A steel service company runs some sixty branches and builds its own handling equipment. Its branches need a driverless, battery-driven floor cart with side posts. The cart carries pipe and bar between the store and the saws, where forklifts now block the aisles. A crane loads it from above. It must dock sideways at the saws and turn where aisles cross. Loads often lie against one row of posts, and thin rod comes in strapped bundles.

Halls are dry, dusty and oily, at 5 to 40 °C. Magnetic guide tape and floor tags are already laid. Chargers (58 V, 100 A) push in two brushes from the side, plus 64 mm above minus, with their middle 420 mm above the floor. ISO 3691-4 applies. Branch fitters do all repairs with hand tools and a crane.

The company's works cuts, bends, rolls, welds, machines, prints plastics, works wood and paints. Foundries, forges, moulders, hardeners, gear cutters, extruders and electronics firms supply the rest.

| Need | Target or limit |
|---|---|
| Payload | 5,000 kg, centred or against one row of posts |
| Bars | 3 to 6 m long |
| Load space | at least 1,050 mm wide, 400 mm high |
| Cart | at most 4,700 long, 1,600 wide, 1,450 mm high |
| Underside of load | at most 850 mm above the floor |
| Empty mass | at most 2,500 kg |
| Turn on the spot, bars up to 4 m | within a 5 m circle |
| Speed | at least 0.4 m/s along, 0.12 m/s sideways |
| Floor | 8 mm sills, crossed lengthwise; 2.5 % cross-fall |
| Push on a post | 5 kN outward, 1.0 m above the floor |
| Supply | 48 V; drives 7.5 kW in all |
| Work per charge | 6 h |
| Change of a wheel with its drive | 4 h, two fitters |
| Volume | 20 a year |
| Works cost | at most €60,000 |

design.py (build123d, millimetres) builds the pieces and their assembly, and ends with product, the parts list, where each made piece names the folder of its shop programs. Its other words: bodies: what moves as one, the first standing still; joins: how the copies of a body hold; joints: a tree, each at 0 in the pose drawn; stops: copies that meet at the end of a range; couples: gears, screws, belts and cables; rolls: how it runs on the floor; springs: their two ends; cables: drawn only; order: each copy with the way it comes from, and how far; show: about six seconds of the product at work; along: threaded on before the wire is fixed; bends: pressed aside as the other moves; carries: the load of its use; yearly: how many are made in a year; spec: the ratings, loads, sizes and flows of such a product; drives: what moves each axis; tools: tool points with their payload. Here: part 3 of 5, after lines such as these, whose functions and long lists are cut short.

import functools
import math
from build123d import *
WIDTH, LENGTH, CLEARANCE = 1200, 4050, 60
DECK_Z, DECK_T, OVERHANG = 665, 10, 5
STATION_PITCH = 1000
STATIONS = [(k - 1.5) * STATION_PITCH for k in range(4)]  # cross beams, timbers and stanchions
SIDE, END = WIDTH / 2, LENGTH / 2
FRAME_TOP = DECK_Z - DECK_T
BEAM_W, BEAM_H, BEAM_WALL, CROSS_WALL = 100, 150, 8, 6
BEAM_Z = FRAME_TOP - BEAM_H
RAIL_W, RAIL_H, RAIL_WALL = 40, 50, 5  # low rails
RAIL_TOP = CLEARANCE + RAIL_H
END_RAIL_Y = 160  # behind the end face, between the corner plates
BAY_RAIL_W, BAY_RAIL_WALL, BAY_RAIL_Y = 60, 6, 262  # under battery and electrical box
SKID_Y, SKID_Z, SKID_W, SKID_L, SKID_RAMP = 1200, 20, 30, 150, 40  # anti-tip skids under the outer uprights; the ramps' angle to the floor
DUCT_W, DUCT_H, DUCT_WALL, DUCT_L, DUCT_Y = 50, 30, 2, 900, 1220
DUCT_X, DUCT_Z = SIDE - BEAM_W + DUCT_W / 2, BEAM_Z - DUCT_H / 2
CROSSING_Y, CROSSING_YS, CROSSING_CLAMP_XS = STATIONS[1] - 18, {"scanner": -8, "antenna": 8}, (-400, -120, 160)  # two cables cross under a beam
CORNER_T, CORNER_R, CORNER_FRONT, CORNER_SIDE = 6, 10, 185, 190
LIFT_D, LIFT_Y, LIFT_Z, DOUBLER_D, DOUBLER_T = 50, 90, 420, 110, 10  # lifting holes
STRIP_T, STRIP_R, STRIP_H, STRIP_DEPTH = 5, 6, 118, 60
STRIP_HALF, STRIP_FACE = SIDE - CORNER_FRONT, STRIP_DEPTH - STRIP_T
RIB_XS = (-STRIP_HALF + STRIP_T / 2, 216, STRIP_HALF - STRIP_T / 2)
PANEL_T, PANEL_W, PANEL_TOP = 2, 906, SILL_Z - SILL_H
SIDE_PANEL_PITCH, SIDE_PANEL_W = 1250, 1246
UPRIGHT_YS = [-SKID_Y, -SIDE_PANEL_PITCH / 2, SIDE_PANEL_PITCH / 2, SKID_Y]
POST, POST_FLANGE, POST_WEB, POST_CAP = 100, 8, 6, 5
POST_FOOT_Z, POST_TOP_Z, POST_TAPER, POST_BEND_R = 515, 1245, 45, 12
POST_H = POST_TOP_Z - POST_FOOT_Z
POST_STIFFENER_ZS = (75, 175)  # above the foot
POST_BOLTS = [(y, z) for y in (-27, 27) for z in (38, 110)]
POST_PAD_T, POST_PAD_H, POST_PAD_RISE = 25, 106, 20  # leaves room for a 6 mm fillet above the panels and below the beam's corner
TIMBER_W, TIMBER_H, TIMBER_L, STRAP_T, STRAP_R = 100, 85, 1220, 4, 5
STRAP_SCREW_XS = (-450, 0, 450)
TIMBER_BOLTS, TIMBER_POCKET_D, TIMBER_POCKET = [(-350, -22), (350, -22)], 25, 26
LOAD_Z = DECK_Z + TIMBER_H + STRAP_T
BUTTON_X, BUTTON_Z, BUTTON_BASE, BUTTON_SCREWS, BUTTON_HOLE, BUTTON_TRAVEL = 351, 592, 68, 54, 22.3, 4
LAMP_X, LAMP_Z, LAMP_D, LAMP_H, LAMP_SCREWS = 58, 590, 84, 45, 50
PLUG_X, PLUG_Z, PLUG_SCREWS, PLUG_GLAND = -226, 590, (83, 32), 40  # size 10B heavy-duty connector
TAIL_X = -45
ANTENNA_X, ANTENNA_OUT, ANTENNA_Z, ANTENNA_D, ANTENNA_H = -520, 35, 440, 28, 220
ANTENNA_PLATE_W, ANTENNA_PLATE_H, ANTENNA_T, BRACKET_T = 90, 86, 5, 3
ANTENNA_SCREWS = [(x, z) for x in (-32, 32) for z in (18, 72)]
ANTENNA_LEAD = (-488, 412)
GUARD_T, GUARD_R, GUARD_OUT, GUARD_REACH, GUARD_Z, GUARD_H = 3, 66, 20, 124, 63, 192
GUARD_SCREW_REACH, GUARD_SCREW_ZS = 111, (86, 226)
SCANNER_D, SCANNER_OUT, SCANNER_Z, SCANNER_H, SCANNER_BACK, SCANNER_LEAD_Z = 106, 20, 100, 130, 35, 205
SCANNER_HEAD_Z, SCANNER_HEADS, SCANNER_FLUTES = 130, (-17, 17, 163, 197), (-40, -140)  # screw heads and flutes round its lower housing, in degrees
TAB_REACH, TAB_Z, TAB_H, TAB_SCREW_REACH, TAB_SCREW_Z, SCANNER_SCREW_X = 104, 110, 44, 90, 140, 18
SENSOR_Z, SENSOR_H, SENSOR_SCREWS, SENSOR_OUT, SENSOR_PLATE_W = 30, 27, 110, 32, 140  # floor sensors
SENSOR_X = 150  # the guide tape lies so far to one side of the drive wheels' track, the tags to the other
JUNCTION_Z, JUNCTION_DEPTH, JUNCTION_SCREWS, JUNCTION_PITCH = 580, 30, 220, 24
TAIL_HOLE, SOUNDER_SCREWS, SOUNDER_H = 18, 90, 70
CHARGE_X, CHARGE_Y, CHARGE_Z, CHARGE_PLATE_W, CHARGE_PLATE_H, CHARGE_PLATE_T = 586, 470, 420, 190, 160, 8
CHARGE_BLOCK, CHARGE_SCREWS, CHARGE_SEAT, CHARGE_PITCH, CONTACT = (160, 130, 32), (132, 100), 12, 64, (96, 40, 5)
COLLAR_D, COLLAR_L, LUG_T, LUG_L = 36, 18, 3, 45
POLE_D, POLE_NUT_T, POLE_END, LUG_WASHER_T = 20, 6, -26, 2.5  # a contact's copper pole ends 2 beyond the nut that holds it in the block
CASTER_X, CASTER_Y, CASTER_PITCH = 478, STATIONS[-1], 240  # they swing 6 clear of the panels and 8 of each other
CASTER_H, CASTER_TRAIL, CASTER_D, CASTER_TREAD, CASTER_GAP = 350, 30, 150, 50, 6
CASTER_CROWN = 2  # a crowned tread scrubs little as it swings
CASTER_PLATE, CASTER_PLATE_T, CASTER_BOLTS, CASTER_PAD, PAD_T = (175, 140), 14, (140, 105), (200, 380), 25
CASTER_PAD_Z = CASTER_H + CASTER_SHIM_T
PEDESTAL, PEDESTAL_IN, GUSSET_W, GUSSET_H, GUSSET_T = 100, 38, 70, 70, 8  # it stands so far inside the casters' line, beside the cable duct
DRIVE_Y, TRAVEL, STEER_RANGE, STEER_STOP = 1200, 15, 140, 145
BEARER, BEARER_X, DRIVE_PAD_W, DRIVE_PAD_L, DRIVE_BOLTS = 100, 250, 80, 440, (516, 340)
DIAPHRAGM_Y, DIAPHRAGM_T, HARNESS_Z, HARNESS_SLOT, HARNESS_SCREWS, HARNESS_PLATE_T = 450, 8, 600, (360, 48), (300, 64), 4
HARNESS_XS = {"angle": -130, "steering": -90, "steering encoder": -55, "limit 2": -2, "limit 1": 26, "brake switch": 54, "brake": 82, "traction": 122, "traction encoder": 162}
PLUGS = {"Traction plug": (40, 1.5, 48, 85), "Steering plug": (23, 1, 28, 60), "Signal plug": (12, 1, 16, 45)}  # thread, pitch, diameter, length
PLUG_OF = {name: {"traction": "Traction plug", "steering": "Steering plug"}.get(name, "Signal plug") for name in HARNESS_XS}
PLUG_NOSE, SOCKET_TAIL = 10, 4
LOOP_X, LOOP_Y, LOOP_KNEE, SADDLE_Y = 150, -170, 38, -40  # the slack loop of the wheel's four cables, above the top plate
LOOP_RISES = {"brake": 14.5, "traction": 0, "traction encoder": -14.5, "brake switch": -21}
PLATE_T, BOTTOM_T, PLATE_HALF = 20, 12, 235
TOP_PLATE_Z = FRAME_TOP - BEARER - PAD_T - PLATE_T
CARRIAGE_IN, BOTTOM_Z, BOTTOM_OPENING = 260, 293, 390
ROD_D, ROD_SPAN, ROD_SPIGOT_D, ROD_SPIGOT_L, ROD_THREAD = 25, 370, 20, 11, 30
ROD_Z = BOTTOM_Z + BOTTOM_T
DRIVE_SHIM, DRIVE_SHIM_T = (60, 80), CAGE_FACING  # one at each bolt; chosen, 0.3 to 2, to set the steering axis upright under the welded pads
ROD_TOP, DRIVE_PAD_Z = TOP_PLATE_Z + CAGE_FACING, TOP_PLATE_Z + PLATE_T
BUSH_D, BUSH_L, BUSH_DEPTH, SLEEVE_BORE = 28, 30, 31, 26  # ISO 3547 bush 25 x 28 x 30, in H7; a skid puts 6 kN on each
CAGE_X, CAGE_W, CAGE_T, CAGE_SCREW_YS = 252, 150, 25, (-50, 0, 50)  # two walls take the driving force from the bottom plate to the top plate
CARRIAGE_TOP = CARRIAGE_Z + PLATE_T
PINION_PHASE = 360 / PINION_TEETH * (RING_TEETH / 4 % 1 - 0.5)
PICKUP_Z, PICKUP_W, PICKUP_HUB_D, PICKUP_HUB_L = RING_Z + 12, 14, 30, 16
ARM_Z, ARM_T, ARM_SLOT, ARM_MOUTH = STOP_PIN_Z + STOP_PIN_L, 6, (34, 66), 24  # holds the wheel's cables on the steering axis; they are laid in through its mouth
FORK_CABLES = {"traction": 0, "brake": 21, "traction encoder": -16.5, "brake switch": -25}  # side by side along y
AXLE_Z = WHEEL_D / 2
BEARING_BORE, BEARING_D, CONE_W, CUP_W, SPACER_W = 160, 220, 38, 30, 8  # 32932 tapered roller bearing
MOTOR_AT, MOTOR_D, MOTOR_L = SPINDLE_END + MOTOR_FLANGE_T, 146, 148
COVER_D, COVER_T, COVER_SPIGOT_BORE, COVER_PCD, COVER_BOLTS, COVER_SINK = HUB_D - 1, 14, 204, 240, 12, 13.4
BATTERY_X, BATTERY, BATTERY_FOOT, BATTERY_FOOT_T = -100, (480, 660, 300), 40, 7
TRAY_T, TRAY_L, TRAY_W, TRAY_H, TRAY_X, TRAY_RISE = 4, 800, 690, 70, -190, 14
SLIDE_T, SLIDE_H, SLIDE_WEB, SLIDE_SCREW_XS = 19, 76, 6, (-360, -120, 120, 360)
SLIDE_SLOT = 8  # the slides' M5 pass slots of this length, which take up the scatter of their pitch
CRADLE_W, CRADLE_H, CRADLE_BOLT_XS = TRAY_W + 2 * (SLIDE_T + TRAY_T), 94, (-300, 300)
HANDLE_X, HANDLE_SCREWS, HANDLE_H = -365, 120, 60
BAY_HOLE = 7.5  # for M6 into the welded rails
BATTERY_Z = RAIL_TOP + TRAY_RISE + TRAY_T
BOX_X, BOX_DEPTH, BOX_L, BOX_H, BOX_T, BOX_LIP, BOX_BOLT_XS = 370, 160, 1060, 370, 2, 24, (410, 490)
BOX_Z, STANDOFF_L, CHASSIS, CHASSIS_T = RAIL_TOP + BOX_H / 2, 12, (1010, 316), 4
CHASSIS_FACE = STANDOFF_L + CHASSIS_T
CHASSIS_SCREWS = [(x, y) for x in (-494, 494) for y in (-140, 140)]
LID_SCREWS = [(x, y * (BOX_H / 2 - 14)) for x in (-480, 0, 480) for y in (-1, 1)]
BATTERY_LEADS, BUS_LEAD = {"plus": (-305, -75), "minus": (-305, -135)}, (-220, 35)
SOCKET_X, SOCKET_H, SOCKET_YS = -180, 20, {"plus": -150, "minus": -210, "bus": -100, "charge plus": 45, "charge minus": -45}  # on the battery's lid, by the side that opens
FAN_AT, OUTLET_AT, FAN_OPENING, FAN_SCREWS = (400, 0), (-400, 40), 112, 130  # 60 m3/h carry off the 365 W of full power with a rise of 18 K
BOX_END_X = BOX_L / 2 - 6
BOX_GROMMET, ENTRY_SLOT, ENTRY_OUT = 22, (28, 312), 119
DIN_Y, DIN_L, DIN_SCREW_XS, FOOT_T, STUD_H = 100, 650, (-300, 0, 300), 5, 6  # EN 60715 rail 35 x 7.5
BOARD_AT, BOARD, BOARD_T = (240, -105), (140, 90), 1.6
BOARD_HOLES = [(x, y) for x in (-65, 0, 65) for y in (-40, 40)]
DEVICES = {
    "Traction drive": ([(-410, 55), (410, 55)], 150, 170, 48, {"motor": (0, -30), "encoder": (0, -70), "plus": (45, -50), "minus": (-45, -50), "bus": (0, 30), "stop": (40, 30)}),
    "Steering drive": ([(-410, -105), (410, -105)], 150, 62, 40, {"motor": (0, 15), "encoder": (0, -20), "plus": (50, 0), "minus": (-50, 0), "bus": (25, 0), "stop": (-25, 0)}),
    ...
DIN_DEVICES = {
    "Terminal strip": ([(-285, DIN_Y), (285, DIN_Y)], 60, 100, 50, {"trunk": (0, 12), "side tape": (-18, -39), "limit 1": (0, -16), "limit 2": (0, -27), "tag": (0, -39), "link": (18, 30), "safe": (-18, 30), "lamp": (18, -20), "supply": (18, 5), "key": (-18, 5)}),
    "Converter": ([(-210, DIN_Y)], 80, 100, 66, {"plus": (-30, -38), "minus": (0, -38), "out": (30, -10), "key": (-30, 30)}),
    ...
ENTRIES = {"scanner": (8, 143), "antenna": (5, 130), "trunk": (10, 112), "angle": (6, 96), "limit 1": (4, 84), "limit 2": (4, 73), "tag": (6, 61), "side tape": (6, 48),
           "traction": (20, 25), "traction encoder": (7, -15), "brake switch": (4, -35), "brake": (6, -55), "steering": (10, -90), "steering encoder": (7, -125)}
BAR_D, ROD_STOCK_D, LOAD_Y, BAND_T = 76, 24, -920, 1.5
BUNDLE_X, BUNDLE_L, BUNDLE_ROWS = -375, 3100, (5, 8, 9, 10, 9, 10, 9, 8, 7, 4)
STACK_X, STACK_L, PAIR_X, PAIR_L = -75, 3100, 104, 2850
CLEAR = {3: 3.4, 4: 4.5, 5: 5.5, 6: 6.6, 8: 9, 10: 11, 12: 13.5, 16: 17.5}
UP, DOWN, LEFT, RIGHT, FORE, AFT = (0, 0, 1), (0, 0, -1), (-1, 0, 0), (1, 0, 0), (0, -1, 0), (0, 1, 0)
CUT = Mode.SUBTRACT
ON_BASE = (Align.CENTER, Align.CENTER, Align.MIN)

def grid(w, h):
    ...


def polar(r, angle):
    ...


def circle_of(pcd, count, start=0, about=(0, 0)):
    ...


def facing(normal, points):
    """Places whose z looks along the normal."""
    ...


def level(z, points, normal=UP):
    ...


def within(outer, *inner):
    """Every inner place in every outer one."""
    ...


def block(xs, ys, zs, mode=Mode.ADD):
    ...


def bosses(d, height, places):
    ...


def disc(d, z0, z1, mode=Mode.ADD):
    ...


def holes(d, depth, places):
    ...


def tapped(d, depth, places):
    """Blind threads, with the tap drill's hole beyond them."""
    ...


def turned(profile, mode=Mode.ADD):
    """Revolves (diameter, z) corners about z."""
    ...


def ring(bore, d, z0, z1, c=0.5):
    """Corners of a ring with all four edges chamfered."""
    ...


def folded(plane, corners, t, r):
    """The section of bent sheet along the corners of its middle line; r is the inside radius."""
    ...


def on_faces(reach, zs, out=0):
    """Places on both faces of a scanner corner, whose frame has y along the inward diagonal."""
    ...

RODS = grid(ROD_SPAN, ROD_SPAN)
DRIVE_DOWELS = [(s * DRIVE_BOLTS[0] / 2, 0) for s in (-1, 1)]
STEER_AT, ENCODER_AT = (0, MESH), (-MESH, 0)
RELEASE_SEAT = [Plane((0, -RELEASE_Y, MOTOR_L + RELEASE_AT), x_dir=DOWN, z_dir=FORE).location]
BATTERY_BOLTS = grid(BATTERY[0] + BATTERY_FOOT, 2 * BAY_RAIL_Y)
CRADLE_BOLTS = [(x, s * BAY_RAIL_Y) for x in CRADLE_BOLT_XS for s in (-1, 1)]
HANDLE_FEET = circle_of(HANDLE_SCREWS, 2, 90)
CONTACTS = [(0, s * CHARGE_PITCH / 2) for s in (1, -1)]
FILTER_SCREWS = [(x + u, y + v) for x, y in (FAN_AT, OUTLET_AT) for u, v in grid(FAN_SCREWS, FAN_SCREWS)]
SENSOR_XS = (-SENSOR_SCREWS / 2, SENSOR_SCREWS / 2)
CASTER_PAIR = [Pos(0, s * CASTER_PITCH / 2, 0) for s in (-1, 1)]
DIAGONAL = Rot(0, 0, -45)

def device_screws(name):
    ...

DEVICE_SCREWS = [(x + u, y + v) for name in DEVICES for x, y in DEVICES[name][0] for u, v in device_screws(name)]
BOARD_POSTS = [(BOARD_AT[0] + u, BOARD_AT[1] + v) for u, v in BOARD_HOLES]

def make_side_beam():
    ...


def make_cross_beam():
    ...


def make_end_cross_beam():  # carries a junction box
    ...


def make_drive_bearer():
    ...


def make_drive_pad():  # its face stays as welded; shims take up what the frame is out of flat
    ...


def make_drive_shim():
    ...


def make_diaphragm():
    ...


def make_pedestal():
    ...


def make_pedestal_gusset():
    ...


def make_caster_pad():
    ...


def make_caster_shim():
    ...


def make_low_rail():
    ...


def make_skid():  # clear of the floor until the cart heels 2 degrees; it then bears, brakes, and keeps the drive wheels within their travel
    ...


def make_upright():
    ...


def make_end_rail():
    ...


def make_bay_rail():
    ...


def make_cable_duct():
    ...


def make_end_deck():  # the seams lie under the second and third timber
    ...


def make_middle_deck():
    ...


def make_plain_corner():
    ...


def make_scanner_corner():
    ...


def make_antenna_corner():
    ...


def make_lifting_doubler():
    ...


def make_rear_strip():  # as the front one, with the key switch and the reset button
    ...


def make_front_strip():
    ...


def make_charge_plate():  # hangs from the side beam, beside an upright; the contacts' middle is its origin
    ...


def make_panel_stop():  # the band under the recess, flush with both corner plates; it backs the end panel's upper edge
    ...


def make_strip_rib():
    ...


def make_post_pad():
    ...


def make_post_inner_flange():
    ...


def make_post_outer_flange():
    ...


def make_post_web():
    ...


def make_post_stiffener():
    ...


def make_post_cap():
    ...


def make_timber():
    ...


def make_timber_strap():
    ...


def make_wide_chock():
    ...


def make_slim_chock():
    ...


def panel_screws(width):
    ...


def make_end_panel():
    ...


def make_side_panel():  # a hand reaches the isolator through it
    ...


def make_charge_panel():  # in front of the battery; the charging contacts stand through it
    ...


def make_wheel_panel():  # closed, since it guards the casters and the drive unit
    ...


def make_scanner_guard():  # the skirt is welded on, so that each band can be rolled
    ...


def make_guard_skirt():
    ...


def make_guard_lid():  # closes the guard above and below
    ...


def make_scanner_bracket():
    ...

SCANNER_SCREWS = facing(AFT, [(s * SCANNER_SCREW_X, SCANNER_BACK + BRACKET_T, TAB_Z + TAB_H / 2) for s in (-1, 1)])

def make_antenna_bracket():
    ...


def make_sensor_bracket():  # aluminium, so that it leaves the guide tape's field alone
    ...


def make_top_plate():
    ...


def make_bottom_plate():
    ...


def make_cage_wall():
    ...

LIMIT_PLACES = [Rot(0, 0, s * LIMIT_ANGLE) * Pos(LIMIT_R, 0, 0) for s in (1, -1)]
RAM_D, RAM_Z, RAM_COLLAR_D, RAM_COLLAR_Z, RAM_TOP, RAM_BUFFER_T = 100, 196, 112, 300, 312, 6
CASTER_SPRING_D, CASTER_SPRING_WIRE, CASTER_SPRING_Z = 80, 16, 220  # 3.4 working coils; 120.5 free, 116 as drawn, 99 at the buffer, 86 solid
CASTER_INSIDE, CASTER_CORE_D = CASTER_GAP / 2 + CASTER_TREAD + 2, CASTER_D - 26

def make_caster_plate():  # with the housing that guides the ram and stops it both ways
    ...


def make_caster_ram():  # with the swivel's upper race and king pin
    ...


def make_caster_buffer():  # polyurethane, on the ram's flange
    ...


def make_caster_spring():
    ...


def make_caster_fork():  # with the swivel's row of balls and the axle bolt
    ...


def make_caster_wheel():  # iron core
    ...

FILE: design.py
def make_caster_tread():
    half, r = CASTER_TREAD / 2, CASTER_D / 2
    with BuildPart() as tread:
        with BuildSketch(Plane.XZ):
            with BuildLine():
                Polyline((r - CASTER_CROWN, -half), (CASTER_CORE_D / 2, -half), (CASTER_CORE_D / 2, half), (r - CASTER_CROWN, half))
                ThreePointArc((r - CASTER_CROWN, half), (r, 0), (r - CASTER_CROWN, -half))
            make_face()
        revolve(axis=Axis.Z)
    return tread.part


def bearing_ring(bore, d, width):
    with BuildPart() as bearing:
        turned(ring(bore, d, 0, width))
    return bearing.part


def make_caster_bearing():  # 6205
    return bearing_ring(25.1, 52, 15)


def make_plain_bush():  # outside as sold, bore as fitted
    return bearing_ring(ROD_D + 0.08, BUSH_D + 0.08, BUSH_L)


# ======== Battery and electrical box

def battery_channel(width, height, slide_z):
    """A folded channel along x, on z = 0, with slots for the slides' screws in its walls."""
    y, half = (width - TRAY_T) / 2, TRAY_T / 2
    extrude(folded(Plane.YZ, [(-y, height), (-y, half), (y, half), (y, height)], TRAY_T, 5), TRAY_L / 2, both=True)
    with BuildSketch(Plane.XZ) as slots:
        with Locations(*[(x, slide_z) for x in SLIDE_SCREW_XS]):
            SlotOverall(SLIDE_SLOT, CLEAR[5])
    extrude(slots.sketch, width / 2, both=True, mode=CUT)


def make_battery_cradle():  # bolted on the bay rails
    with BuildPart() as cradle:
        battery_channel(CRADLE_W, CRADLE_H, TRAY_RISE + SLIDE_H / 2)
        holes(BAY_HOLE, TRAY_T, level(TRAY_T, CRADLE_BOLTS))
    return cradle.part


def make_battery_tray():
    with BuildPart() as tray:
        battery_channel(TRAY_W, TRAY_H, SLIDE_H / 2)
        holes(8.7, TRAY_T, within([Pos(BATTERY_X - TRAY_X, 0, 0)], level(TRAY_T, BATTERY_BOLTS)))  # for self-clinching nuts M6
        holes(CLEAR[6], TRAY_T, within([Pos(HANDLE_X, 0, 0)], level(TRAY_T, HANDLE_FEET)))
    return tray.part


SLIDE_SCREWS, SLIDE_INNER_H = [(x, 0) for x in SLIDE_SCREW_XS], 50


def make_slide_channel():  # outer and middle member as one, on the cradle's wall, which is z = 0
    with BuildPart() as channel:
        Box(TRAY_L, SLIDE_H, SLIDE_T - 2, align=ON_BASE)
        block((-TRAY_L / 2, TRAY_L / 2), (-SLIDE_INNER_H / 2 - 0.1, SLIDE_INNER_H / 2 + 0.1), (SLIDE_WEB, SLIDE_T), CUT)
        holes(5, SLIDE_WEB, level(SLIDE_WEB, SLIDE_SCREWS))
    return channel.part


def make_slide_runner():  # inner member
    with BuildPart() as runner:
        block((-TRAY_L / 2, TRAY_L / 2), (-SLIDE_INNER_H / 2, SLIDE_INNER_H / 2), (SLIDE_WEB + 1, SLIDE_T))
        holes(5, SLIDE_T, level(SLIDE_T, SLIDE_SCREWS))
    return runner.part


def make_drawer_handle():
    with BuildPart() as handle:
        extrude(folded(Plane.YZ, [(-HANDLE_SCREWS / 2, 0), (-HANDLE_SCREWS / 2, HANDLE_H), (HANDLE_SCREWS / 2, HANDLE_H), (HANDLE_SCREWS / 2, 0)], 14, 12), 10, both=True)
        tapped(6, 14, level(0, HANDLE_FEET, DOWN))
    return handle.part


def make_battery():
    w, length, h = BATTERY
    with BuildPart() as pack:
        with BuildSketch():
            RectangleRounded(w, length, 10)
        extrude(amount=h)
        Box(w + 2 * BATTERY_FOOT, length, BATTERY_FOOT_T, align=ON_BASE)
        holes(BAY_HOLE, BATTERY_FOOT_T, level(BATTERY_FOOT_T, BATTERY_BOLTS))
        for s in (-1, 1):  # lifting ears
            block((-30, 30), (s * (length / 2 - 8), s * length / 2), (h, h + 45))
        holes(25, length, facing(AFT, [(0, length / 2, h + 22)]))
        bosses(28, SOCKET_H, level(h, [(SOCKET_X, y) for y in SOCKET_YS.values()]))  # keyed sockets
    return pack.part

def make_box_body():  # its back wall lies on z = 0, with x along the cart and y up
    y, half, front = (BOX_H - BOX_T) / 2, BOX_T / 2, BOX_DEPTH - BOX_T / 2
    lip = BOX_H / 2 - BOX_LIP
    with BuildPart() as body:
        extrude(folded(Plane.YZ, [(-lip, front), (-y, front), (-y, half), (y, half), (y, front), (lip, front)], BOX_T, BOX_T), BOX_L / 2, both=True)
        holes(8.7, BOX_T, level(BOX_T, CHASSIS_SCREWS))  # for self-clinching standoffs M6
        holes(6.4, BOX_T, level(BOX_DEPTH, LID_SCREWS))  # for self-clinching nuts M5
        holes(BOX_GROMMET, BOX_T, level(BOX_T, [*BATTERY_LEADS.values(), BUS_LEAD]))
        holes(BAY_HOLE, BOX_T, BOX_BOLTS)
    return body.part


BOX_BOLTS = facing(AFT, [(s * BAY_RAIL_Y, BOX_T - BOX_H / 2, x - BOX_X) for s in (-1, 1) for x in BOX_BOLT_XS])


def make_box_end():  # x runs from the back wall to the lid
    with BuildPart() as end:
        with BuildSketch():
            with Locations((BOX_DEPTH / 2, 0)):
                RectangleRounded(BOX_DEPTH - 2 * BOX_T, BOX_H - 2 * BOX_T, BOX_T)
            with Locations((CHASSIS_FACE + ENTRY_OUT, 0)):
                RectangleRounded(*ENTRY_SLOT, 6, mode=CUT)
        extrude(amount=BOX_T / 2, both=True)
    return end.part


def make_cable_entry():  # rubber strip with a membrane for each cable
    with BuildPart() as entry:
        for grow, z0, z1 in ((5, -4, -BOX_T / 2), (0, -BOX_T / 2, BOX_T / 2), (5, BOX_T / 2, 4)):
            with BuildSketch(Plane.XY.offset(z0)):
                RectangleRounded(ENTRY_SLOT[0] + grow, ENTRY_SLOT[1] + grow, 6 + grow / 2)
            extrude(amount=z1 - z0)
        for d, y in ENTRIES.values():
            holes(d + 0.5, 8, level(4, [(0, y)]))
    return entry.part


ISOLATOR_AT = DEVICES["Isolator"][0][0]


def make_box_lid():
    with BuildPart() as lid:
        with BuildSketch():
            RectangleRounded(BOX_L, BOX_H - 2 * BOX_T, 4)
            with Locations(*LID_SCREWS):
                Circle(CLEAR[5] / 2, mode=CUT)
            with Locations(ISOLATOR_AT):
                Circle(23, mode=CUT)
            with Locations(FAN_AT, OUTLET_AT):
                Circle(FAN_OPENING / 2, mode=CUT)
        extrude(amount=BOX_T)
        holes(6.4, BOX_T, level(BOX_T, FILTER_SCREWS))  # for self-clinching nuts M5
    return lid.part


def air_filter(depth):
    """A louvred housing on the lid, with its mat. The fan blows inward, so that dust stays out at every seam."""
    with BuildPart() as housing:
        with BuildSketch():
            RectangleRounded(FAN_SCREWS + 16, FAN_SCREWS + 16, 8)
        extrude(amount=4)
        with BuildSketch():
            RectangleRounded(FAN_OPENING + 8, FAN_OPENING + 8, 14)
        extrude(amount=depth)
        disc(FAN_OPENING, 0, depth - 4, CUT)
        with Locations((0, 0, depth)):
            with GridLocations(0, 12, 1, 7):
                Box(76, 8, 10, mode=CUT)
        holes(CLEAR[5], 4, level(4, grid(FAN_SCREWS, FAN_SCREWS)))
    return housing.part


def make_filter_fan():
    return air_filter(45)


def make_chassis_plate():  # the devices stand on z = 0
    with BuildPart() as plate:
        with BuildSketch():
            RectangleRounded(*CHASSIS, 5)
        extrude(amount=-CHASSIS_T)
        holes(CLEAR[6], CHASSIS_T, level(0, CHASSIS_SCREWS))
        holes(BOX_GROMMET, CHASSIS_T, level(0, [*BATTERY_LEADS.values(), BUS_LEAD]))
        holes(4, CHASSIS_T, level(0, DEVICE_SCREWS + [(x, DIN_Y) for x in DIN_SCREW_XS]))
        holes(4.2, CHASSIS_T, level(0, BOARD_POSTS))  # for self-clinching standoffs M3
    return plate.part


def make_output_board():  # switches both brakes and both lamps
    with BuildPart() as board:
        with BuildSketch():
            Rectangle(*BOARD)
            with Locations(*BOARD_HOLES):
                Circle(1.6, mode=CUT)
        extrude(amount=BOARD_T)
    return board.part


def device(name):
    """A bought device on a foot plate, with a socket or stud for each lead."""
    _, w, h, depth, terminals = DEVICES[name]
    with BuildPart() as case:
        Box(w, h + 28, FOOT_T, align=ON_BASE)
        with BuildSketch():
            RectangleRounded(w, h, 3)
        extrude(amount=depth)
        bosses(14, STUD_H, level(depth, terminals.values()))
        holes(CLEAR[4], FOOT_T, level(FOOT_T, device_screws(name)))
    return case.part


def make_isolator():  # its handle stands in the side panel's window, with an eye for a padlock; drawn switched on, as one piece
    lid, tip = BOX_DEPTH - CHASSIS_FACE, SIDE - BOX_X - CHASSIS_FACE
    with BuildPart() as isolator:
        add(device("Isolator"))
        disc(12, FOOT_T, lid)
        disc(56, lid - 3, lid)  # seals against the lid
        disc(42, lid, tip - 24)
        block((-20, 20), (-6, 6), (tip - 24, tip))
        holes(8, 12, facing(AFT, [(10, 6, tip - 12)]))
    return isolator.part


def din_device(name):
    """A bought device that clips on the rail."""
    _, w, h, depth, terminals = DIN_DEVICES[name]
    with BuildPart() as case:
        block((-w / 2, w / 2), (-h / 2, h / 2), (4, depth))
        block((-w / 2, w / 2), (-17, 17), (4, 7.5), CUT)
        block((-w / 2, w / 2), (-17.5, 17.5), (6.5, 7.5), CUT)
        bosses(10, STUD_H, level(depth, terminals.values()))
    return case.part


def make_din_rail():
    half = [(0, 0), (13.5, 0), (13.5, 6.5), (17.5, 6.5), (17.5, 7.5), (12.5, 7.5), (12.5, 1), (0, 1)]
    with BuildPart() as rail:
        with BuildSketch(Plane.YZ):
            Polygon(*half[1:-1], *[(-y, z) for y, z in half[-2:0:-1]], align=None)
        extrude(amount=DIN_L / 2, both=True)
        holes(CLEAR[4], 1, level(1, [(x, 0) for x in DIN_SCREW_XS]))
    return rail.part


# ======== Bought fittings; z points out of the face that carries them

def make_stop_base():
    with BuildPart() as base:
        with BuildSketch():
            RectangleRounded(BUTTON_BASE, BUTTON_BASE, 4)
            Circle(11, mode=CUT)
        extrude(amount=4)
        holes(CLEAR[3], 4, level(4, grid(BUTTON_SCREWS, BUTTON_SCREWS)))
    return base.part


def make_stop_body():  # collar, and the contact barrel behind the strip
    with BuildPart() as body:
        turned([(0, -40), (22, -40), (22, 4), (54, 4), (52, 14), (46, 17), (22.2, 17), (22.2, 14), (28.2, 14), (28.2, 11 - BUTTON_TRAVEL), (0, 11 - BUTTON_TRAVEL)])
    return body.part


def make_stop_mushroom():
    with BuildPart() as knob:
        turned([(0, 11), (28, 11), (28, 14), (22, 14), (22, 24), (36, 28), (40, 30), (40, 46), (0, 46)])
        fillet(knob.edges().group_by(Axis.Z)[-1], 5)
    return knob.part


def panel_switch():  # key or button is drawn as one piece with its contact barrel
    with BuildPart() as switch:
        turned([(0, -40), (20, -40), (20, -16), (22, -16), (22, 0), (30, 0), (30, 8), (28, 10), (0, 10)])
    return switch.part


def make_key_switch():
    with BuildPart() as switch:
        add(panel_switch())
        block((-1.5, 1.5), (-11, 11), (10, 36))
    return switch.part


def make_reset_button():
    with BuildPart() as button:
        add(panel_switch())
        disc(21, 10, 13)
    return button.part


def make_lamp():
    with BuildPart() as lamp:
        turned([(0, -14), (16, -14), (16, 0), (LAMP_D, 0), (LAMP_D, 8), (LAMP_D - 4, 8), (LAMP_D - 4, LAMP_H), (0, LAMP_H)])
        fillet(lamp.edges().group_by(Axis.Z)[-1], 26)
        tapped(4, 10, level(0, circle_of(LAMP_SCREWS, 2), DOWN))
    return lamp.part


def make_pendant_socket():  # bulkhead housing with its two locking levers
    with BuildPart() as socket:
        with BuildSketch():
            RectangleRounded(93, 43, 4)
        extrude(amount=4)
        with BuildSketch():
            RectangleRounded(72, 40, 5)
        extrude(amount=20)
        block((-28, 28), (-16, 16), (-12, 0))
        for s in (-1, 1):
            block((-30, 30), (s * 20, s * 25), (8, 18))
            block((-11, 11), (s * 22, s * 27), (14, 44))
            block((-16, 16), (s * 22, s * 31), (40, 46))
        holes(CLEAR[4], 4, level(4, grid(*PLUG_SCREWS)))
    return socket.part


def make_pendant_plug():  # hood with a side entry
    with BuildPart() as hood:
        with BuildSketch(Plane.XY.offset(20)):
            RectangleRounded(73, 43, 5)
        extrude(amount=40)
        fillet(hood.edges().group_by(Axis.Z)[-1], 4)
        with BuildSketch(Plane.YZ.offset(36)):
            with Locations((0, PLUG_GLAND)):
                RegularPolygon(13.4, 6, rotation=90)
        extrude(amount=14)
        bosses(22, 26, facing(RIGHT, [(50, 0, PLUG_GLAND)]))
        bosses(15, 10, facing(RIGHT, [(76, 0, PLUG_GLAND)]))
        bosses(12, 7, facing(LEFT, [(-36, 0, PLUG_GLAND + 8)]))  # boss on the closed end
    return hood.part


def make_antenna():
    with BuildPart() as antenna:
        turned([(0, -30), (14, -30), (14, -22), (16, -22), (16, 0), (ANTENNA_D, 0), (ANTENNA_D, ANTENNA_H), (0, ANTENNA_H)])
        fillet(antenna.edges().group_by(Axis.Z)[-1], 3)
    return antenna.part


def panel_nut(d, across, height):
    with BuildPart() as nut:
        with BuildSketch():
            RegularPolygon(across / 2, 6, major_radius=False)
            Circle(d / 2, mode=CUT)
        extrude(amount=height)
    return nut.part


def make_scanner():  # hangs head down: electronics above, the optics' cone in the guard's window
    top = SCANNER_Z + SCANNER_H
    with BuildPart() as scanner:
        with BuildSketch(Plane.YZ):
            with Locations((-SCANNER_OUT, 0)):
                Polygon((0, SCANNER_Z), (SCANNER_D / 2 - 3, SCANNER_Z), (SCANNER_D / 2, SCANNER_Z + 3), (SCANNER_D / 2, 148), (SCANNER_D / 2 - 6, 152),
                        (SCANNER_D / 2, 188), (SCANNER_D / 2, top), (0, top), align=None)
        revolve(axis=Axis((0, -SCANNER_OUT, 0), UP))
        block((-30, 30), (-SCANNER_OUT, SCANNER_BACK), (SCANNER_Z, top))
        with Locations((0, -SCANNER_OUT, 0)):
            bosses(6, 3, [at for angle in SCANNER_HEADS for at in facing((*polar(1, angle), 0), [(*polar(SCANNER_D / 2 - 2, angle), SCANNER_HEAD_Z)])])
            holes(24, 44, level(SCANNER_Z + 44, [polar(SCANNER_D / 2 + 8, angle) for angle in SCANNER_FLUTES]))
        tapped(5, 10, within([Pos(0, -BRACKET_T, 0)], SCANNER_SCREWS))
    return scanner.part


def floor_sensor(w, depth):
    with BuildPart() as sensor:
        with BuildSketch(Plane.XY.offset(-SENSOR_H)):
            RectangleRounded(w, depth, 4)
        extrude(amount=SENSOR_H)
        bosses(14, 14, facing(RIGHT, [(w / 2, 0, -SENSOR_H / 2)]))
        tapped(4, 10, level(0, [(x, 0) for x in SENSOR_XS]))
    return sensor.part


TAPE_W, TAG_W = 180, 150
JUNCTION_PORTS = [(k - 3.5) * JUNCTION_PITCH for k in range(8)]


def make_junction_box():
    with BuildPart() as box:
        Box(JUNCTION_SCREWS + 16, 50, 5, align=ON_BASE)
        Box(JUNCTION_SCREWS - 20, 50, JUNCTION_DEPTH - 10, align=ON_BASE)
        bosses(16, 10, level(JUNCTION_DEPTH - 10, [(x, 0) for x in JUNCTION_PORTS]))
        holes(CLEAR[5], 5, level(5, circle_of(JUNCTION_SCREWS, 2)))
    return box.part


def make_charge_block():  # its ends are ramps for the station's brushes; its collars insulate the poles
    w, h, t = CHARGE_BLOCK
    with BuildPart() as insulator:
        with BuildSketch(Plane.XZ):
            Polygon((-w / 2, 0), (w / 2, 0), (w / 2, t - 14), (w / 2 - 28, t), (28 - w / 2, t), (-w / 2, t - 14), align=None)
        extrude(amount=h / 2, both=True)
        bosses(COLLAR_D, COLLAR_L, level(-COLLAR_L, CONTACTS))
        with Locations(*level(t + 1 - CONTACT[2], CONTACTS)):
            Box(*CONTACT, align=ON_BASE, mode=CUT)
        holes(POLE_D + 0.5, t + COLLAR_L, level(t, CONTACTS))
        holes(CLEAR[6], t, level(t, grid(*CHARGE_SCREWS)))
        holes(12, t - CHARGE_SEAT, level(t, grid(*CHARGE_SCREWS)))
    return insulator.part


STUD_END = POLE_END - 17


def make_charge_contact():  # with its M20 x 1 pole and M10 stud; the lug is clamped on the pole's end, copper to copper, with no plastic in the joint
    back = CHARGE_BLOCK[2] + 1 - CONTACT[2]
    with BuildPart() as contact:
        with Locations((0, 0, back)):
            Box(*CONTACT, align=ON_BASE)
        disc(POLE_D, POLE_END, back)
        disc(10, STUD_END, POLE_END)
    return contact.part


def make_charge_lug():  # on its pole, with the barrel toward +x
    with BuildPart() as lug:
        with BuildSketch():
            SlotCenterPoint((10, 0), (20, 0), 20)
            Circle(5.25, mode=CUT)
        extrude(amount=-LUG_T)
        bosses(11, LUG_L - 22, facing(RIGHT, [(22, 0, -5.5)]))
    return lug.part


def make_charge_nut():  # ISO 4032 M10
    return panel_nut(10, 16, 8.4)


def make_terminal_boot():  # pushed over collar, lug and nuts
    mouth = 8 - COLLAR_L - POLE_END
    with BuildPart() as boot:
        turned([(COLLAR_D - 0.6, mouth), (COLLAR_D + 4, mouth), (COLLAR_D + 4, -22), (0, -22), (0, -20), (COLLAR_D - 0.6, -20)])
        block((0, COLLAR_D), (-10.5, 10.5), (-12, mouth), CUT)
    return boot.part


def make_sounder():  # stands on the end rail and sounds through the vents
    with BuildPart() as sounder:
        Box(SOUNDER_SCREWS + 16, 24, 4, align=ON_BASE)
        Box(SOUNDER_H, 36, SOUNDER_H, align=ON_BASE)
        holes(56, 10, facing(FORE, [(0, -18, SOUNDER_H / 2)]))
        holes(CLEAR[5], 4, level(4, circle_of(SOUNDER_SCREWS, 2)))
    return sounder.part


def grommet(hole, wall, bore):
    with BuildPart() as rubber:
        turned([(bore, 2), (hole + 5, 2), (hole + 5, 0), (hole, 0), (hole, -wall), (hole + 2, -wall), (hole, -wall - 3), (bore, -wall - 3)])
    return rubber.part


def make_axis_grommet():  # slit to each hole on the side that the arm shuts, and grips each cable; they twist over the 0.9 m from here to their plugs, 150 degrees a metre
    with BuildPart() as rubber:
        for grow, z0, z1 in ((6, -2, 0), (0, 0, ARM_T), (6, ARM_T, ARM_T + 12)):
            with BuildSketch(Plane.XY.offset(z0)):
                RectangleRounded(ARM_SLOT[0] + grow, ARM_SLOT[1] + grow, 8 + grow / 2)
            extrude(amount=z1 - z0)
        for name, y in FORK_CABLES.items():
            holes(ENTRIES[name][0] + 0.2, ARM_T + 14, level(ARM_T + 12, [(0, y)]))
            block((-ARM_SLOT[0], 0), (y - 0.2, y + 0.2), (-2, ARM_T + 12), CUT)
    return rubber.part


def make_cable_saddle():  # on a drive bearer; the slack loop lies loose in it and lifts out
    floor, wall = min(LOOP_RISES.values()) - 2.2, BEARER_X - BEARER / 2 - LOOP_X
    with BuildPart() as saddle:
        block((-22, wall), (-20, 20), (floor - 8, 30))
        block((-14, wall - 6), (-20, 20), (floor, 30), CUT)
    return saddle.part


def sockets_of(plug):
    return [(x, 0) for name, x in HARNESS_XS.items() if PLUG_OF[name] == plug]


def make_unit_socket():  # a keyed socket for each of the drive unit's cables; it lies on the diaphragm with z = 0
    with BuildPart() as strip:
        with BuildSketch():
            RectangleRounded(HARNESS_SLOT[0] + 12, HARNESS_SCREWS[1] + 14, 6)
        extrude(amount=HARNESS_PLATE_T)
        for plug, (thread, *_) in PLUGS.items():
            bosses(thread, SOCKET_TAIL + DIAPHRAGM_T + HARNESS_PLATE_T + PLUG_NOSE, level(-SOCKET_TAIL - DIAPHRAGM_T, sockets_of(plug)))
        holes(CLEAR[5], HARNESS_PLATE_T, level(HARNESS_PLATE_T, grid(*HARNESS_SCREWS)))
    return strip.part


def unit_plug(name):  # coupling nut, body and gland
    thread, _, d, length = PLUGS[name]
    with BuildPart() as plug:
        turned([(thread, 0), (d, 0), (d, 16), (d - 3, 16), (d - 3, length - 8), (0.7 * d, length), (0, length), (0, PLUG_NOSE + 1), (thread, PLUG_NOSE + 1)])
    return plug.part


def make_duct_bush():
    with BuildPart() as rubber:
        with BuildSketch():
            RectangleRounded(DUCT_W, DUCT_H, 3)
        extrude(amount=2)
        with BuildSketch():
            RectangleRounded(DUCT_W - 2 * DUCT_WALL + 0.6, DUCT_H - 2 * DUCT_WALL + 0.6, 1.3)
        extrude(amount=-12)
        Box(DUCT_W - 10, DUCT_H - 10, 30, mode=CUT)
    return rubber.part


def make_cable_clamp():  # weld plate and split block as one, hanging from z = 0
    with BuildPart() as clamp:
        block((-15, 15), (-22, 22), (DUCT_Z - BEAM_Z - 12, 0))
        for name, y in CROSSING_YS.items():
            holes(ENTRIES[name][0] + 0.2, 30, facing(RIGHT, [(15, y, DUCT_Z - BEAM_Z)]))
    return clamp.part


# ======== Standard parts

def shank(d, length):
    c = min(0.12 * d, 0.6)
    return [(0, -length), (d - 2 * c, -length), (d, c - length), (d, 0)]


def hex_socket(across, top, depth):
    with BuildSketch(Plane.XY.offset(top)) as socket:
        RegularPolygon(across / 2, 6, major_radius=False)
    extrude(socket.sketch, -depth, mode=CUT)


@functools.cache
def cap_screw(d, length):  # ISO 4762
    head, key = {3: (5.5, 2.5), 4: (7, 3), 5: (8.5, 4), 6: (10, 5), 8: (13, 6), 10: (16, 8), 12: (18, 10), 16: (24, 14)}[d]
    with BuildPart() as screw:
        turned([*shank(d, length), (head, 0), (head, 0.9 * d), (head - 0.2 * d, d), (0, d)])
        hex_socket(key, d, 0.55 * d)
    return screw.part


@functools.cache
def button_screw(d, length):  # ISO 7380
    head, key = {3: (5.7, 2), 4: (7.6, 2.5), 5: (9.5, 3), 6: (10.5, 4), 8: (14, 5)}[d]
    with BuildPart() as screw:
        turned([*shank(d, length), (head, 0), (head, 0.08 * d), (0.88 * head, 0.24 * d), (0.5 * head, 0.55 * d), (0, 0.55 * d)])
        hex_socket(key, 0.55 * d, 0.35 * d)
    return screw.part


def make_caster_bolt():  # ISO 4017 M12 x 35
    with BuildPart() as bolt:
        turned([*shank(12, 35), (0, 0)])
        with BuildSketch():
            RegularPolygon(9, 6, major_radius=False)
        extrude(amount=7.5)
    return bolt.part


def make_set_screw():  # ISO 4026 M5 x 10
    with BuildPart() as screw:
        turned([*shank(5, 10), (0, 0)])
        hex_socket(2.5, 0, 3)
    return screw.part


def make_cover_screw():  # ISO 10642 M6 x 25
    with BuildPart() as screw:
        turned([*shank(6, 25)[:-1], (6, 3 - COVER_SINK / 2), (COVER_SINK, 0), (0, 0)])
        hex_socket(4, 0, 2.5)
    return screw.part


def make_wood_screw():
    with BuildPart() as screw:
        turned([(0, -40), (0.4, -40), (5, -34), (5, -2.5), (10, 0), (0, 0)])
        hex_socket(3, 0, 2)
    return screw.part


def make_dowel():  # ISO 2338 10 x 30
    with BuildPart() as pin:
        turned([(0, 0), (8, 0), (10, 1), (10, 29), (8, 30), (0, 30)])
    return pin.part


def washer(bore, d, t):
    with BuildPart() as plain:
        turned([(bore, 0), (d, 0), (d, t), (bore, t)])
    return plain.part


def clinch_nut(d):
    shank_d, body_d, height = {5: (6.4, 8.7, 2), 6: (8.7, 11, 4)}[d]
    with BuildPart() as nut:
        turned([(d, -0.9), (shank_d, -0.9), (shank_d, 0), (body_d, 0), (body_d, height), (d, height)])
    return nut.part


# ======== The load: strapped bundles of bright bar, which lie along y from their near ends

def stacked(d, rows):
    """Bar centres of a close-packed bundle that lies on z = 0, row by row from below."""
    step = d - 0.4  # the bars sink 0.4 into each other, so that a bundle is one solid
    return [((k - (count - 1) / 2 + (count + row + rows[0]) % 2 / 2) * step, d / 2 + row * step * math.sin(math.radians(60))) for row, count in enumerate(rows) for k in range(count)]


BUNDLE, STACK, PAIR = stacked(ROD_STOCK_D, BUNDLE_ROWS), stacked(BAR_D, (2, 3)), stacked(BAR_D, (2,))


def bundle(d, centres, length):
    with BuildPart() as bars:
        with BuildSketch(Plane.XZ):
            with Locations(*centres):
                Circle(d / 2)
        extrude(amount=length, dir=AFT)
    return bars.part


def band(d, centres, width):
    """A strap drawn tight round a bundle."""
    with BuildPart() as strap:
        with BuildSketch(Plane.XZ):
            corners = outer_corners(centres)
            for grow, mode in ((d / 2 + BAND_T, Mode.ADD), (d / 2, CUT)):
                add(Face(Wire.make_polygon(corners, close=len(corners) > 2).offset_2d(grow)), mode=mode)
        extrude(amount=width, dir=AFT)
    return strap.part


def outer_corners(points):
    """The convex outline of a set of points."""
    outline = []
    for run in (sorted(points), sorted(points, reverse=True)):
        side = []
        for x, y in run:
            while len(side) > 1 and (side[-1][0] - side[-2][0]) * (y - side[-2][1]) - (side[-1][1] - side[-2][1]) * (x - side[-2][0]) < 1e-6:
                side.pop()
            side.append((x, y))
        outline += side[:-1]
    return outline


# ======== Places

def copies(piece, *places):
    return [at * piece for at in within(*places, [Location()])]


def z_at(z):
    return [Pos(0, 0, z)]


TURNS = [Rot(0, 0, 0), Rot(0, 0, 180)]  # front and rear, or right and left
ENDS = within(TURNS, [Pos(0, -END, 0)])
DUCTS = [Pos(x * DUCT_X, y * DUCT_Y, DUCT_Z) for x, y in ((1, -1), (1, 1), (-1, -1))]
CORNERS = within(ENDS, [Pos(-SIDE, 0, 0)])
SCANNERS = within(CORNERS, [DIAGONAL])
STRIPS = within(ENDS, z_at(FRAME_TOP))
ON_WEB = lambda x, z: Plane.XZ.offset(-STRIP_FACE).location * Pos(x, z, 0)
BUTTONS = within(ENDS, [ON_WEB(s * BUTTON_X, BUTTON_Z) for s in (-1, 1)])
LAMPS = within(ENDS, [ON_WEB(LAMP_X, LAMP_Z)])
PENDANT = [ENDS[0] * ON_WEB(PLUG_X, PLUG_Z)]
SWITCHES = [ENDS[1] * ON_WEB(x, PLUG_Z) for x in (PLUG_X, TAIL_X)]
ANTENNA = [ENDS[0] * Pos(ANTENNA_X, 0, ANTENNA_Z)]
JUNCTION_Y = END - STATIONS[-1] - BEAM_W / 2
JUNCTIONS = within(ENDS, [Plane.XZ.offset(-JUNCTION_Y).location * Pos(0, JUNCTION_Z, 0)])
TAPE_SENSORS = [*(end * Pos(s * SENSOR_X, END_RAIL_Y - RAIL_W / 2, 0) for end, s in zip(ENDS, (1, -1))),  # at the ends, for a tape along the cart
                *within(TURNS, [Pos(SIDE - RAIL_W, 0, 0) * Rot(0, 0, -90)])]  # at the sides, for the tape across it that guides a side move
TAG_READER = Pos(-SENSOR_X, -BAY_RAIL_Y - BAY_RAIL_W / 2, 0)
SENSORS = [*TAPE_SENSORS, TAG_READER]
SENSOR_SEAT = [Pos(0, -SENSOR_OUT, SENSOR_Z + SENSOR_H)]
SIDE_PANELS = within(TURNS, [Pos(SIDE, k * SIDE_PANEL_PITCH, 0) * Rot(0, 0, 90) for k in (-1, 0, 1)])
POSTS = [Pos(0, y, 0) * turn * Pos(SIDE + POST_PAD_T, 0, POST_FOOT_Z) for turn in TURNS for y in STATIONS]
TIMBERS = [Pos(0, y, DECK_Z) for y in STATIONS]
BOLTED_TIMBERS = within(TURNS, TIMBERS[:2])
CHOCK_Y = -TIMBER_W / 2
CASTER_PADS = [Pos(x, y, 0) for x, y in grid(2 * CASTER_X, 2 * CASTER_Y)]
PEDESTALS = [at * TURNS[at.position.X > 0] * Pos(PEDESTAL_IN, 0, 0) for at in CASTER_PADS]  # +x is toward the middle
GUSSETS = [Pos(PEDESTAL / 2, GUSSET_T / 2, BEAM_Z) * Rot(90, 0, 0),  # one under the cross beam, and one over each caster
           *within([Pos(GUSSET_T - PEDESTAL_IN, 0, CASTER_PAD_Z + PAD_T)], TURNS, [Plane((GUSSET_T / 2, PEDESTAL / 2, 0), x_dir=AFT, z_dir=LEFT).location])]
CASTERS = within(CASTER_PADS, CASTER_PAIR)
CASTER_WHEELS = within(CASTERS, [Pos(s * (CASTER_GAP + CASTER_TREAD) / 2, CASTER_TRAIL, CASTER_D / 2) * Rot(0, 90, 0) for s in (-1, 1)])
UNITS = within(TURNS, [Pos(0, -DRIVE_Y, 0)])
AXLES = within(UNITS, [Pos(0, 0, AXLE_Z) * Rot(0, 90, 0)])
ROD_PLACES = within(UNITS, level(0, RODS))
HUB_BEARINGS = within(AXLES, [Location(), Pos(0, 0, -SPACER_W) * Rot(180, 0, 0)])
STEER_GEARS = within(UNITS, [Pos(*STEER_AT, CARRIAGE_TOP)])
PINIONS = within(STEER_GEARS, [Rot(0, 0, PINION_PHASE)])
ENCODERS = within(UNITS, [Pos(*ENCODER_AT, CARRIAGE_TOP)])
PICKUPS = within(UNITS, [Pos(*ENCODER_AT, PICKUP_Z)])
LIMITS = within(UNITS, z_at(CARRIAGE_TOP), LIMIT_PLACES)
RELEASES = within(AXLES, z_at(MOTOR_AT), RELEASE_SEAT)
DIAPHRAGMS = within(UNITS, [Plane.XZ.offset(-DIAPHRAGM_Y - DIAPHRAGM_T / 2).location])
UNIT_SOCKETS = within(DIAPHRAGMS, [Pos(0, HARNESS_Z, DIAPHRAGM_T)])
SOUNDERS = within(ENDS, [Pos(0, END_RAIL_Y, RAIL_TOP)])
PACK, CRADLE, TRAY = [Pos(BATTERY_X, 0, BATTERY_Z)], [Pos(TRAY_X, 0, RAIL_TOP)], [Pos(TRAY_X, 0, RAIL_TOP + TRAY_RISE)]
SLIDES = within(TRAY, TURNS, [Plane.XZ.offset(TRAY_T - CRADLE_W / 2).location * Pos(0, SLIDE_H / 2, 0)])
CHARGER = [Plane((-CHARGE_X, CHARGE_Y, CHARGE_Z), x_dir=FORE, z_dir=LEFT).location]
CHARGE_LUGS = within(CHARGER, level(POLE_END, CONTACTS))
BOX = [Plane.YZ.offset(BOX_X).location * Pos(0, BOX_Z, 0)]
BOX_ENDS = within(BOX, [Pos(s * BOX_END_X, 0, 0) * Rot(0, -90, 0) for s in (-1, 1)])
PLATE = within(BOX, z_at(CHASSIS_FACE))
ALL_DEVICES = DEVICES | DIN_DEVICES
LOADS = [Pos(x, LOAD_Y, LOAD_Z) for x in (BUNDLE_X, STACK_X, PAIR_X)]


def on_plate(name):
    return within(PLATE, [Pos(x, y, 0) for x, y in ALL_DEVICES[name][0]])


if __name__ == "__main__":
    assembly = Compound(children=[
        *copies(make_side_beam(), TURNS, [Pos(SIDE - BEAM_W / 2, 0, BEAM_Z + BEAM_H / 2)]),  # Side beam
        *copies(make_cross_beam(), TURNS, [Pos(0, STATIONS[1], BEAM_Z + BEAM_H / 2)]),  # Cross beam
        *copies(make_end_cross_beam(), TURNS, [Pos(0, STATIONS[0], BEAM_Z + BEAM_H / 2)]),  # End cross beam
        *copies(make_drive_bearer(), TURNS, [Pos(s * BEARER_X, -STATION_PITCH, FRAME_TOP - BEARER / 2) for s in (-1, 1)]),  # Drive bearer
        *copies(make_drive_pad(), UNITS, level(DRIVE_PAD_Z, DRIVE_DOWELS)),  # Drive pad
        *copies(make_diaphragm(), DIAPHRAGMS, [Pos(0, FRAME_TOP - BEARER / 2, 0)]),  # Diaphragm
        *copies(make_pedestal(), PEDESTALS, z_at((BEAM_Z + CASTER_PAD_Z + PAD_T) / 2)),  # Pedestal
        *copies(make_pedestal_gusset(), PEDESTALS, GUSSETS),  # Pedestal gusset
        *copies(make_caster_pad(), CASTER_PADS, z_at(CASTER_PAD_Z)),  # Caster pad
        *copies(make_low_rail(), TURNS, [Pos(SIDE - RAIL_W / 2, 0, CLEARANCE + RAIL_H / 2)]),  # Low rail
        *copies(make_skid(), TURNS, [Pos(SIDE - RAIL_W / 2, s * SKID_Y, 0) for s in (-1, 1)]),  # Skid
        *copies(make_upright(), TURNS, [Pos(SIDE - RAIL_W / 2, y, (RAIL_TOP + BEAM_Z) / 2) for y in UPRIGHT_YS]),  # Upright
        *copies(make_end_rail(), ENDS, [Pos(0, END_RAIL_Y, CLEARANCE + RAIL_H / 2)]),  # End rail
        *copies(make_bay_rail(), [Pos(0, s * BAY_RAIL_Y, CLEARANCE + RAIL_H / 2) for s in (-1, 1)]),  # Bay rail
        *copies(make_cable_duct(), DUCTS),  # Cable duct
        *copies(make_duct_bush(), DUCTS, TURNS, [Plane.XZ.offset(DUCT_L / 2).location]),  # Duct bush
        *copies(make_cable_clamp(), [Pos(x, CROSSING_Y, BEAM_Z) for x in CROSSING_CLAMP_XS]),  # Cable clamp
        *copies(make_cable_saddle(), UNITS, [Pos(LOOP_X, SADDLE_Y, HARNESS_Z)]),  # Cable saddle
        CHARGER[0] * make_charge_plate(),  # Charge plate-1
        *copies(make_end_deck(), ENDS, [Pos(0, -OVERHANG, FRAME_TOP)]),  # End deck
        Pos(0, 0, FRAME_TOP) * make_middle_deck(),  # Middle deck-1
        CORNERS[0] * make_antenna_corner(),  # Antenna corner-1
        CORNERS[1] * make_scanner_corner(),  # Scanner corner-1
        *copies(make_plain_corner(), ENDS, [Pos(SIDE, 0, 0)]),  # Plain corner

        *copies(make_lifting_doubler(), ENDS, [at for s in (-1, 1) for at in facing((-s, 0, 0), [(s * (SIDE - CORNER_T), LIFT_Y, LIFT_Z)])]),  # Lifting doubler
        STRIPS[0] * make_front_strip(),  # Front strip-1
        STRIPS[1] * make_rear_strip(),  # Rear strip-1
        *copies(make_strip_rib(), STRIPS, [Plane.YZ.offset(x - STRIP_T / 2).location * Pos(0, -STRIP_H / 2, 0) for x in RIB_XS]),  # Strip rib
        *copies(make_panel_stop(), ENDS, z_at(PANEL_TOP)),  # Panel stop
        *copies(make_post_pad(), POSTS),  # Stanchion pad
        *copies(make_post_inner_flange(), POSTS),  # Stanchion inner flange
        *copies(make_post_outer_flange(), POSTS),  # Stanchion outer flange
        *copies(make_post_web(), POSTS),  # Stanchion web
        *copies(make_post_stiffener(), POSTS, [Pos(0, y, z - POST_WEB / 2) for y in (-POST / 2, POST_WEB / 2) for z in POST_STIFFENER_ZS]),  # Stanchion stiffener
        *copies(make_post_cap(), POSTS, [Pos(POST / 2, 0, POST_H)]),  # Stanchion cap
        *copies(cap_screw(16, 30), POSTS, facing(RIGHT, [(POST_FLANGE, y, z) for y, z in POST_BOLTS])),  # Stanchion bolt
        *copies(make_timber(), BOLTED_TIMBERS),  # Timber
        *copies(washer(8.4, 24, 2), BOLTED_TIMBERS, level(TIMBER_H - TIMBER_POCKET, TIMBER_BOLTS)),  # Timber washer
        *copies(cap_screw(8, 70), BOLTED_TIMBERS, level(TIMBER_H - TIMBER_POCKET + 2, TIMBER_BOLTS)),  # Timber bolt
        *copies(make_timber_strap(), TIMBERS),  # Timber strap
        *copies(make_wood_screw(), TIMBERS, level(TIMBER_H + STRAP_T, [(x, 0) for x in STRAP_SCREW_XS])),  # Timber screw
        *copies(make_wide_chock(), [TIMBERS[0] * Pos(138, CHOCK_Y, 0), TIMBERS[3] * Pos(270, CHOCK_Y, 0)]),  # Wide chock
        TIMBERS[0] * Pos(-313, CHOCK_Y, 0) * make_slim_chock(),  # Slim chock-1
        *copies(make_end_panel(), ENDS),  # End panel
        SIDE_PANELS[1] * make_side_panel(),  # Side panel-1
        SIDE_PANELS[4] * make_charge_panel(),  # Charge panel-1
        *copies(make_wheel_panel(), [at for n, at in enumerate(SIDE_PANELS) if n % 3 != 1]),  # Wheel panel
        *copies(button_screw(6, 8), ENDS, facing(FORE, [(x, -PANEL_T, z) for x, z in panel_screws(PANEL_W)])),  # End panel screw
        *copies(button_screw(5, 8), SIDE_PANELS, facing(FORE, [(x, -PANEL_T, z) for x, z in panel_screws(SIDE_PANEL_W)])),  # Side panel screw
        *copies(make_scanner_guard(), SCANNERS),  # Scanner guard
        *copies(make_guard_skirt(), SCANNERS),  # Guard skirt
        *copies(make_guard_lid(), SCANNERS, z_at(GUARD_Z) + z_at(GUARD_Z + GUARD_H - GUARD_T)),  # Guard lid
        *copies(button_screw(5, 10), SCANNERS, on_faces(GUARD_SCREW_REACH, GUARD_SCREW_ZS, GUARD_T)),  # Guard screw
        *copies(make_scanner_bracket(), SCANNERS),  # Scanner bracket
        *copies(button_screw(5, 10), SCANNERS, on_faces(TAB_SCREW_REACH, [TAB_SCREW_Z], BRACKET_T)),  # Scanner bracket screw
        *copies(make_scanner(), SCANNERS),  # Laser scanner
        *copies(button_screw(5, 10), SCANNERS, SCANNER_SCREWS),  # Scanner screw
        *copies(make_stop_base(), BUTTONS),  # Stop button base
        *copies(make_stop_body(), BUTTONS),  # Stop button body
        *copies(make_stop_mushroom(), BUTTONS),  # Stop button mushroom
        *copies(button_screw(3, 10), BUTTONS, level(4, grid(BUTTON_SCREWS, BUTTON_SCREWS))),  # Stop button screw
        *copies(make_lamp(), LAMPS),  # Lamp
        *copies(cap_screw(4, 12), LAMPS, level(-STRIP_T, circle_of(LAMP_SCREWS, 2), DOWN)),  # Lamp screw
        *copies(make_pendant_socket(), PENDANT),  # Pendant socket
        *copies(make_pendant_plug(), PENDANT),  # Pendant plug
        *copies(button_screw(4, 10), PENDANT, level(4, grid(*PLUG_SCREWS))),  # Pendant socket screw
        ENDS[0] * ON_WEB(TAIL_X, PLUG_Z) * grommet(TAIL_HOLE, STRIP_T, 11),  # Tail grommet-1
        SWITCHES[0] * make_key_switch(),  # Key switch-1
        SWITCHES[1] * make_reset_button(),  # Reset button-1
        *copies(panel_nut(22, 27, 6), SWITCHES, level(-STRIP_T, [(0, 0)], DOWN)),  # Switch nut
        *copies(make_antenna_bracket(), ANTENNA),  # Antenna bracket
        *copies(cap_screw(6, 12), ANTENNA, facing(FORE, [(x, -ANTENNA_T, z) for x, z in ANTENNA_SCREWS])),  # Antenna bracket screw
        *copies(make_antenna(), ANTENNA, [Pos(0, -ANTENNA_OUT, 0)]),  # Antenna
        *copies(panel_nut(16, 19, 12), ANTENNA, level(-ANTENNA_T, [(0, -ANTENNA_OUT)], DOWN)),  # Antenna nut
        *copies(grommet(11, CORNER_T, 5.5), ENDS[:1], facing(FORE, [(ANTENNA_LEAD[0], 0, ANTENNA_LEAD[1])])),  # Antenna grommet
        *copies(make_junction_box(), JUNCTIONS),  # Junction box
        *copies(cap_screw(5, 12), JUNCTIONS, level(5, circle_of(JUNCTION_SCREWS, 2))),  # Junction box screw
        *copies(make_sounder(), SOUNDERS),  # Sounder
        *copies(button_screw(5, 10), SOUNDERS, level(4, circle_of(SOUNDER_SCREWS, 2))),  # Sounder screw
        *copies(make_sensor_bracket(), SENSORS),  # Sensor bracket
        *copies(button_screw(5, 10), SENSORS, facing(FORE, [(x, -BRACKET_T, CLEARANCE + RAIL_H / 2) for x in SENSOR_XS])),  # Sensor bracket screw
        *copies(floor_sensor(TAPE_W, 40), TAPE_SENSORS, SENSOR_SEAT),  # Tape sensor
        *copies(floor_sensor(TAG_W, 56), [TAG_READER], SENSOR_SEAT),  # Tag reader
        *copies(button_screw(4, 10), SENSORS, SENSOR_SEAT, level(BRACKET_T, [(x, 0) for x in SENSOR_XS])),  # Sensor screw
        *copies(make_charge_block(), CHARGER),  # Charge block
        *copies(make_charge_contact(), CHARGER, level(0, CONTACTS)),  # Charge contact
        *copies(panel_nut(POLE_D, 27, POLE_NUT_T), CHARGER, level(-COLLAR_L, CONTACTS, DOWN)),  # Pole nut
        *copies(button_screw(6, 20), CHARGER, level(CHARGE_SEAT, grid(*CHARGE_SCREWS))),  # Charge block screw
        *copies(make_charge_lug(), CHARGE_LUGS),  # Charge lug
        *copies(washer(10.5, 23, LUG_WASHER_T), CHARGE_LUGS, level(-LUG_T, [(0, 0)], DOWN)),  # Charge washer
        *copies(make_charge_nut(), CHARGE_LUGS, level(-LUG_T - LUG_WASHER_T, [(0, 0)], DOWN)),  # Charge nut
        *copies(make_terminal_boot(), CHARGE_LUGS),  # Terminal boot
        *copies(make_unit_socket(), UNIT_SOCKETS),  # Unit socket
        *copies(button_screw(5, 12), UNIT_SOCKETS, level(HARNESS_PLATE_T, grid(*HARNESS_SCREWS))),  # Unit socket screw
        *copies(unit_plug("Traction plug"), UNIT_SOCKETS, level(HARNESS_PLATE_T, sockets_of("Traction plug"))),  # Traction plug
        *copies(unit_plug("Steering plug"), UNIT_SOCKETS, level(HARNESS_PLATE_T, sockets_of("Steering plug"))),  # Steering plug
        *copies(unit_plug("Signal plug"), UNIT_SOCKETS, level(HARNESS_PLATE_T, sockets_of("Signal plug"))),  # Signal plug
        *copies(make_caster_shim(), CASTERS, z_at(CASTER_H)),  # Caster shim
        *copies(make_caster_plate(), CASTERS),  # Caster plate
        *copies(make_caster_ram(), CASTERS),  # Caster ram
        *copies(make_caster_buffer(), CASTERS, z_at(RAM_Z)),  # Caster buffer
        *copies(make_caster_spring(), CASTERS, z_at(CASTER_SPRING_Z)),  # Caster spring
        *copies(make_caster_fork(), CASTERS),  # Caster fork
        *copies(make_caster_wheel(), CASTER_WHEELS),  # Caster wheel
        *copies(make_caster_tread(), CASTER_WHEELS),  # Caster tread
        *copies(make_caster_bearing(), CASTER_WHEELS, z_at(-CASTER_TREAD / 2) + z_at(CASTER_TREAD / 2 - 15)),  # Caster bearing
        *copies(make_caster_bolt(), CASTERS, level(CASTER_H - CASTER_PLATE_T, grid(*CASTER_BOLTS), DOWN)),  # Caster bolt
        *copies(make_top_plate(), UNITS, z_at(TOP_PLATE_Z)),  # Top plate
        *copies(make_drive_shim(), UNITS, level(DRIVE_PAD_Z - DRIVE_SHIM_T, grid(*DRIVE_BOLTS))),  # Drive shim
        *copies(cap_screw(16, 40), UNITS, level(TOP_PLATE_Z, grid(*DRIVE_BOLTS), DOWN)),  # Drive bolt
        *copies(make_dowel(), UNITS, level(TOP_PLATE_Z + PLATE_T - 15, DRIVE_DOWELS)),  # Drive dowel
        *copies(make_bottom_plate(), UNITS, z_at(BOTTOM_Z)),  # Bottom plate
        *copies(make_cage_wall(), UNITS, level(ROD_Z, [(-CAGE_X, 0), (CAGE_X, 0)])),  # Cage wall
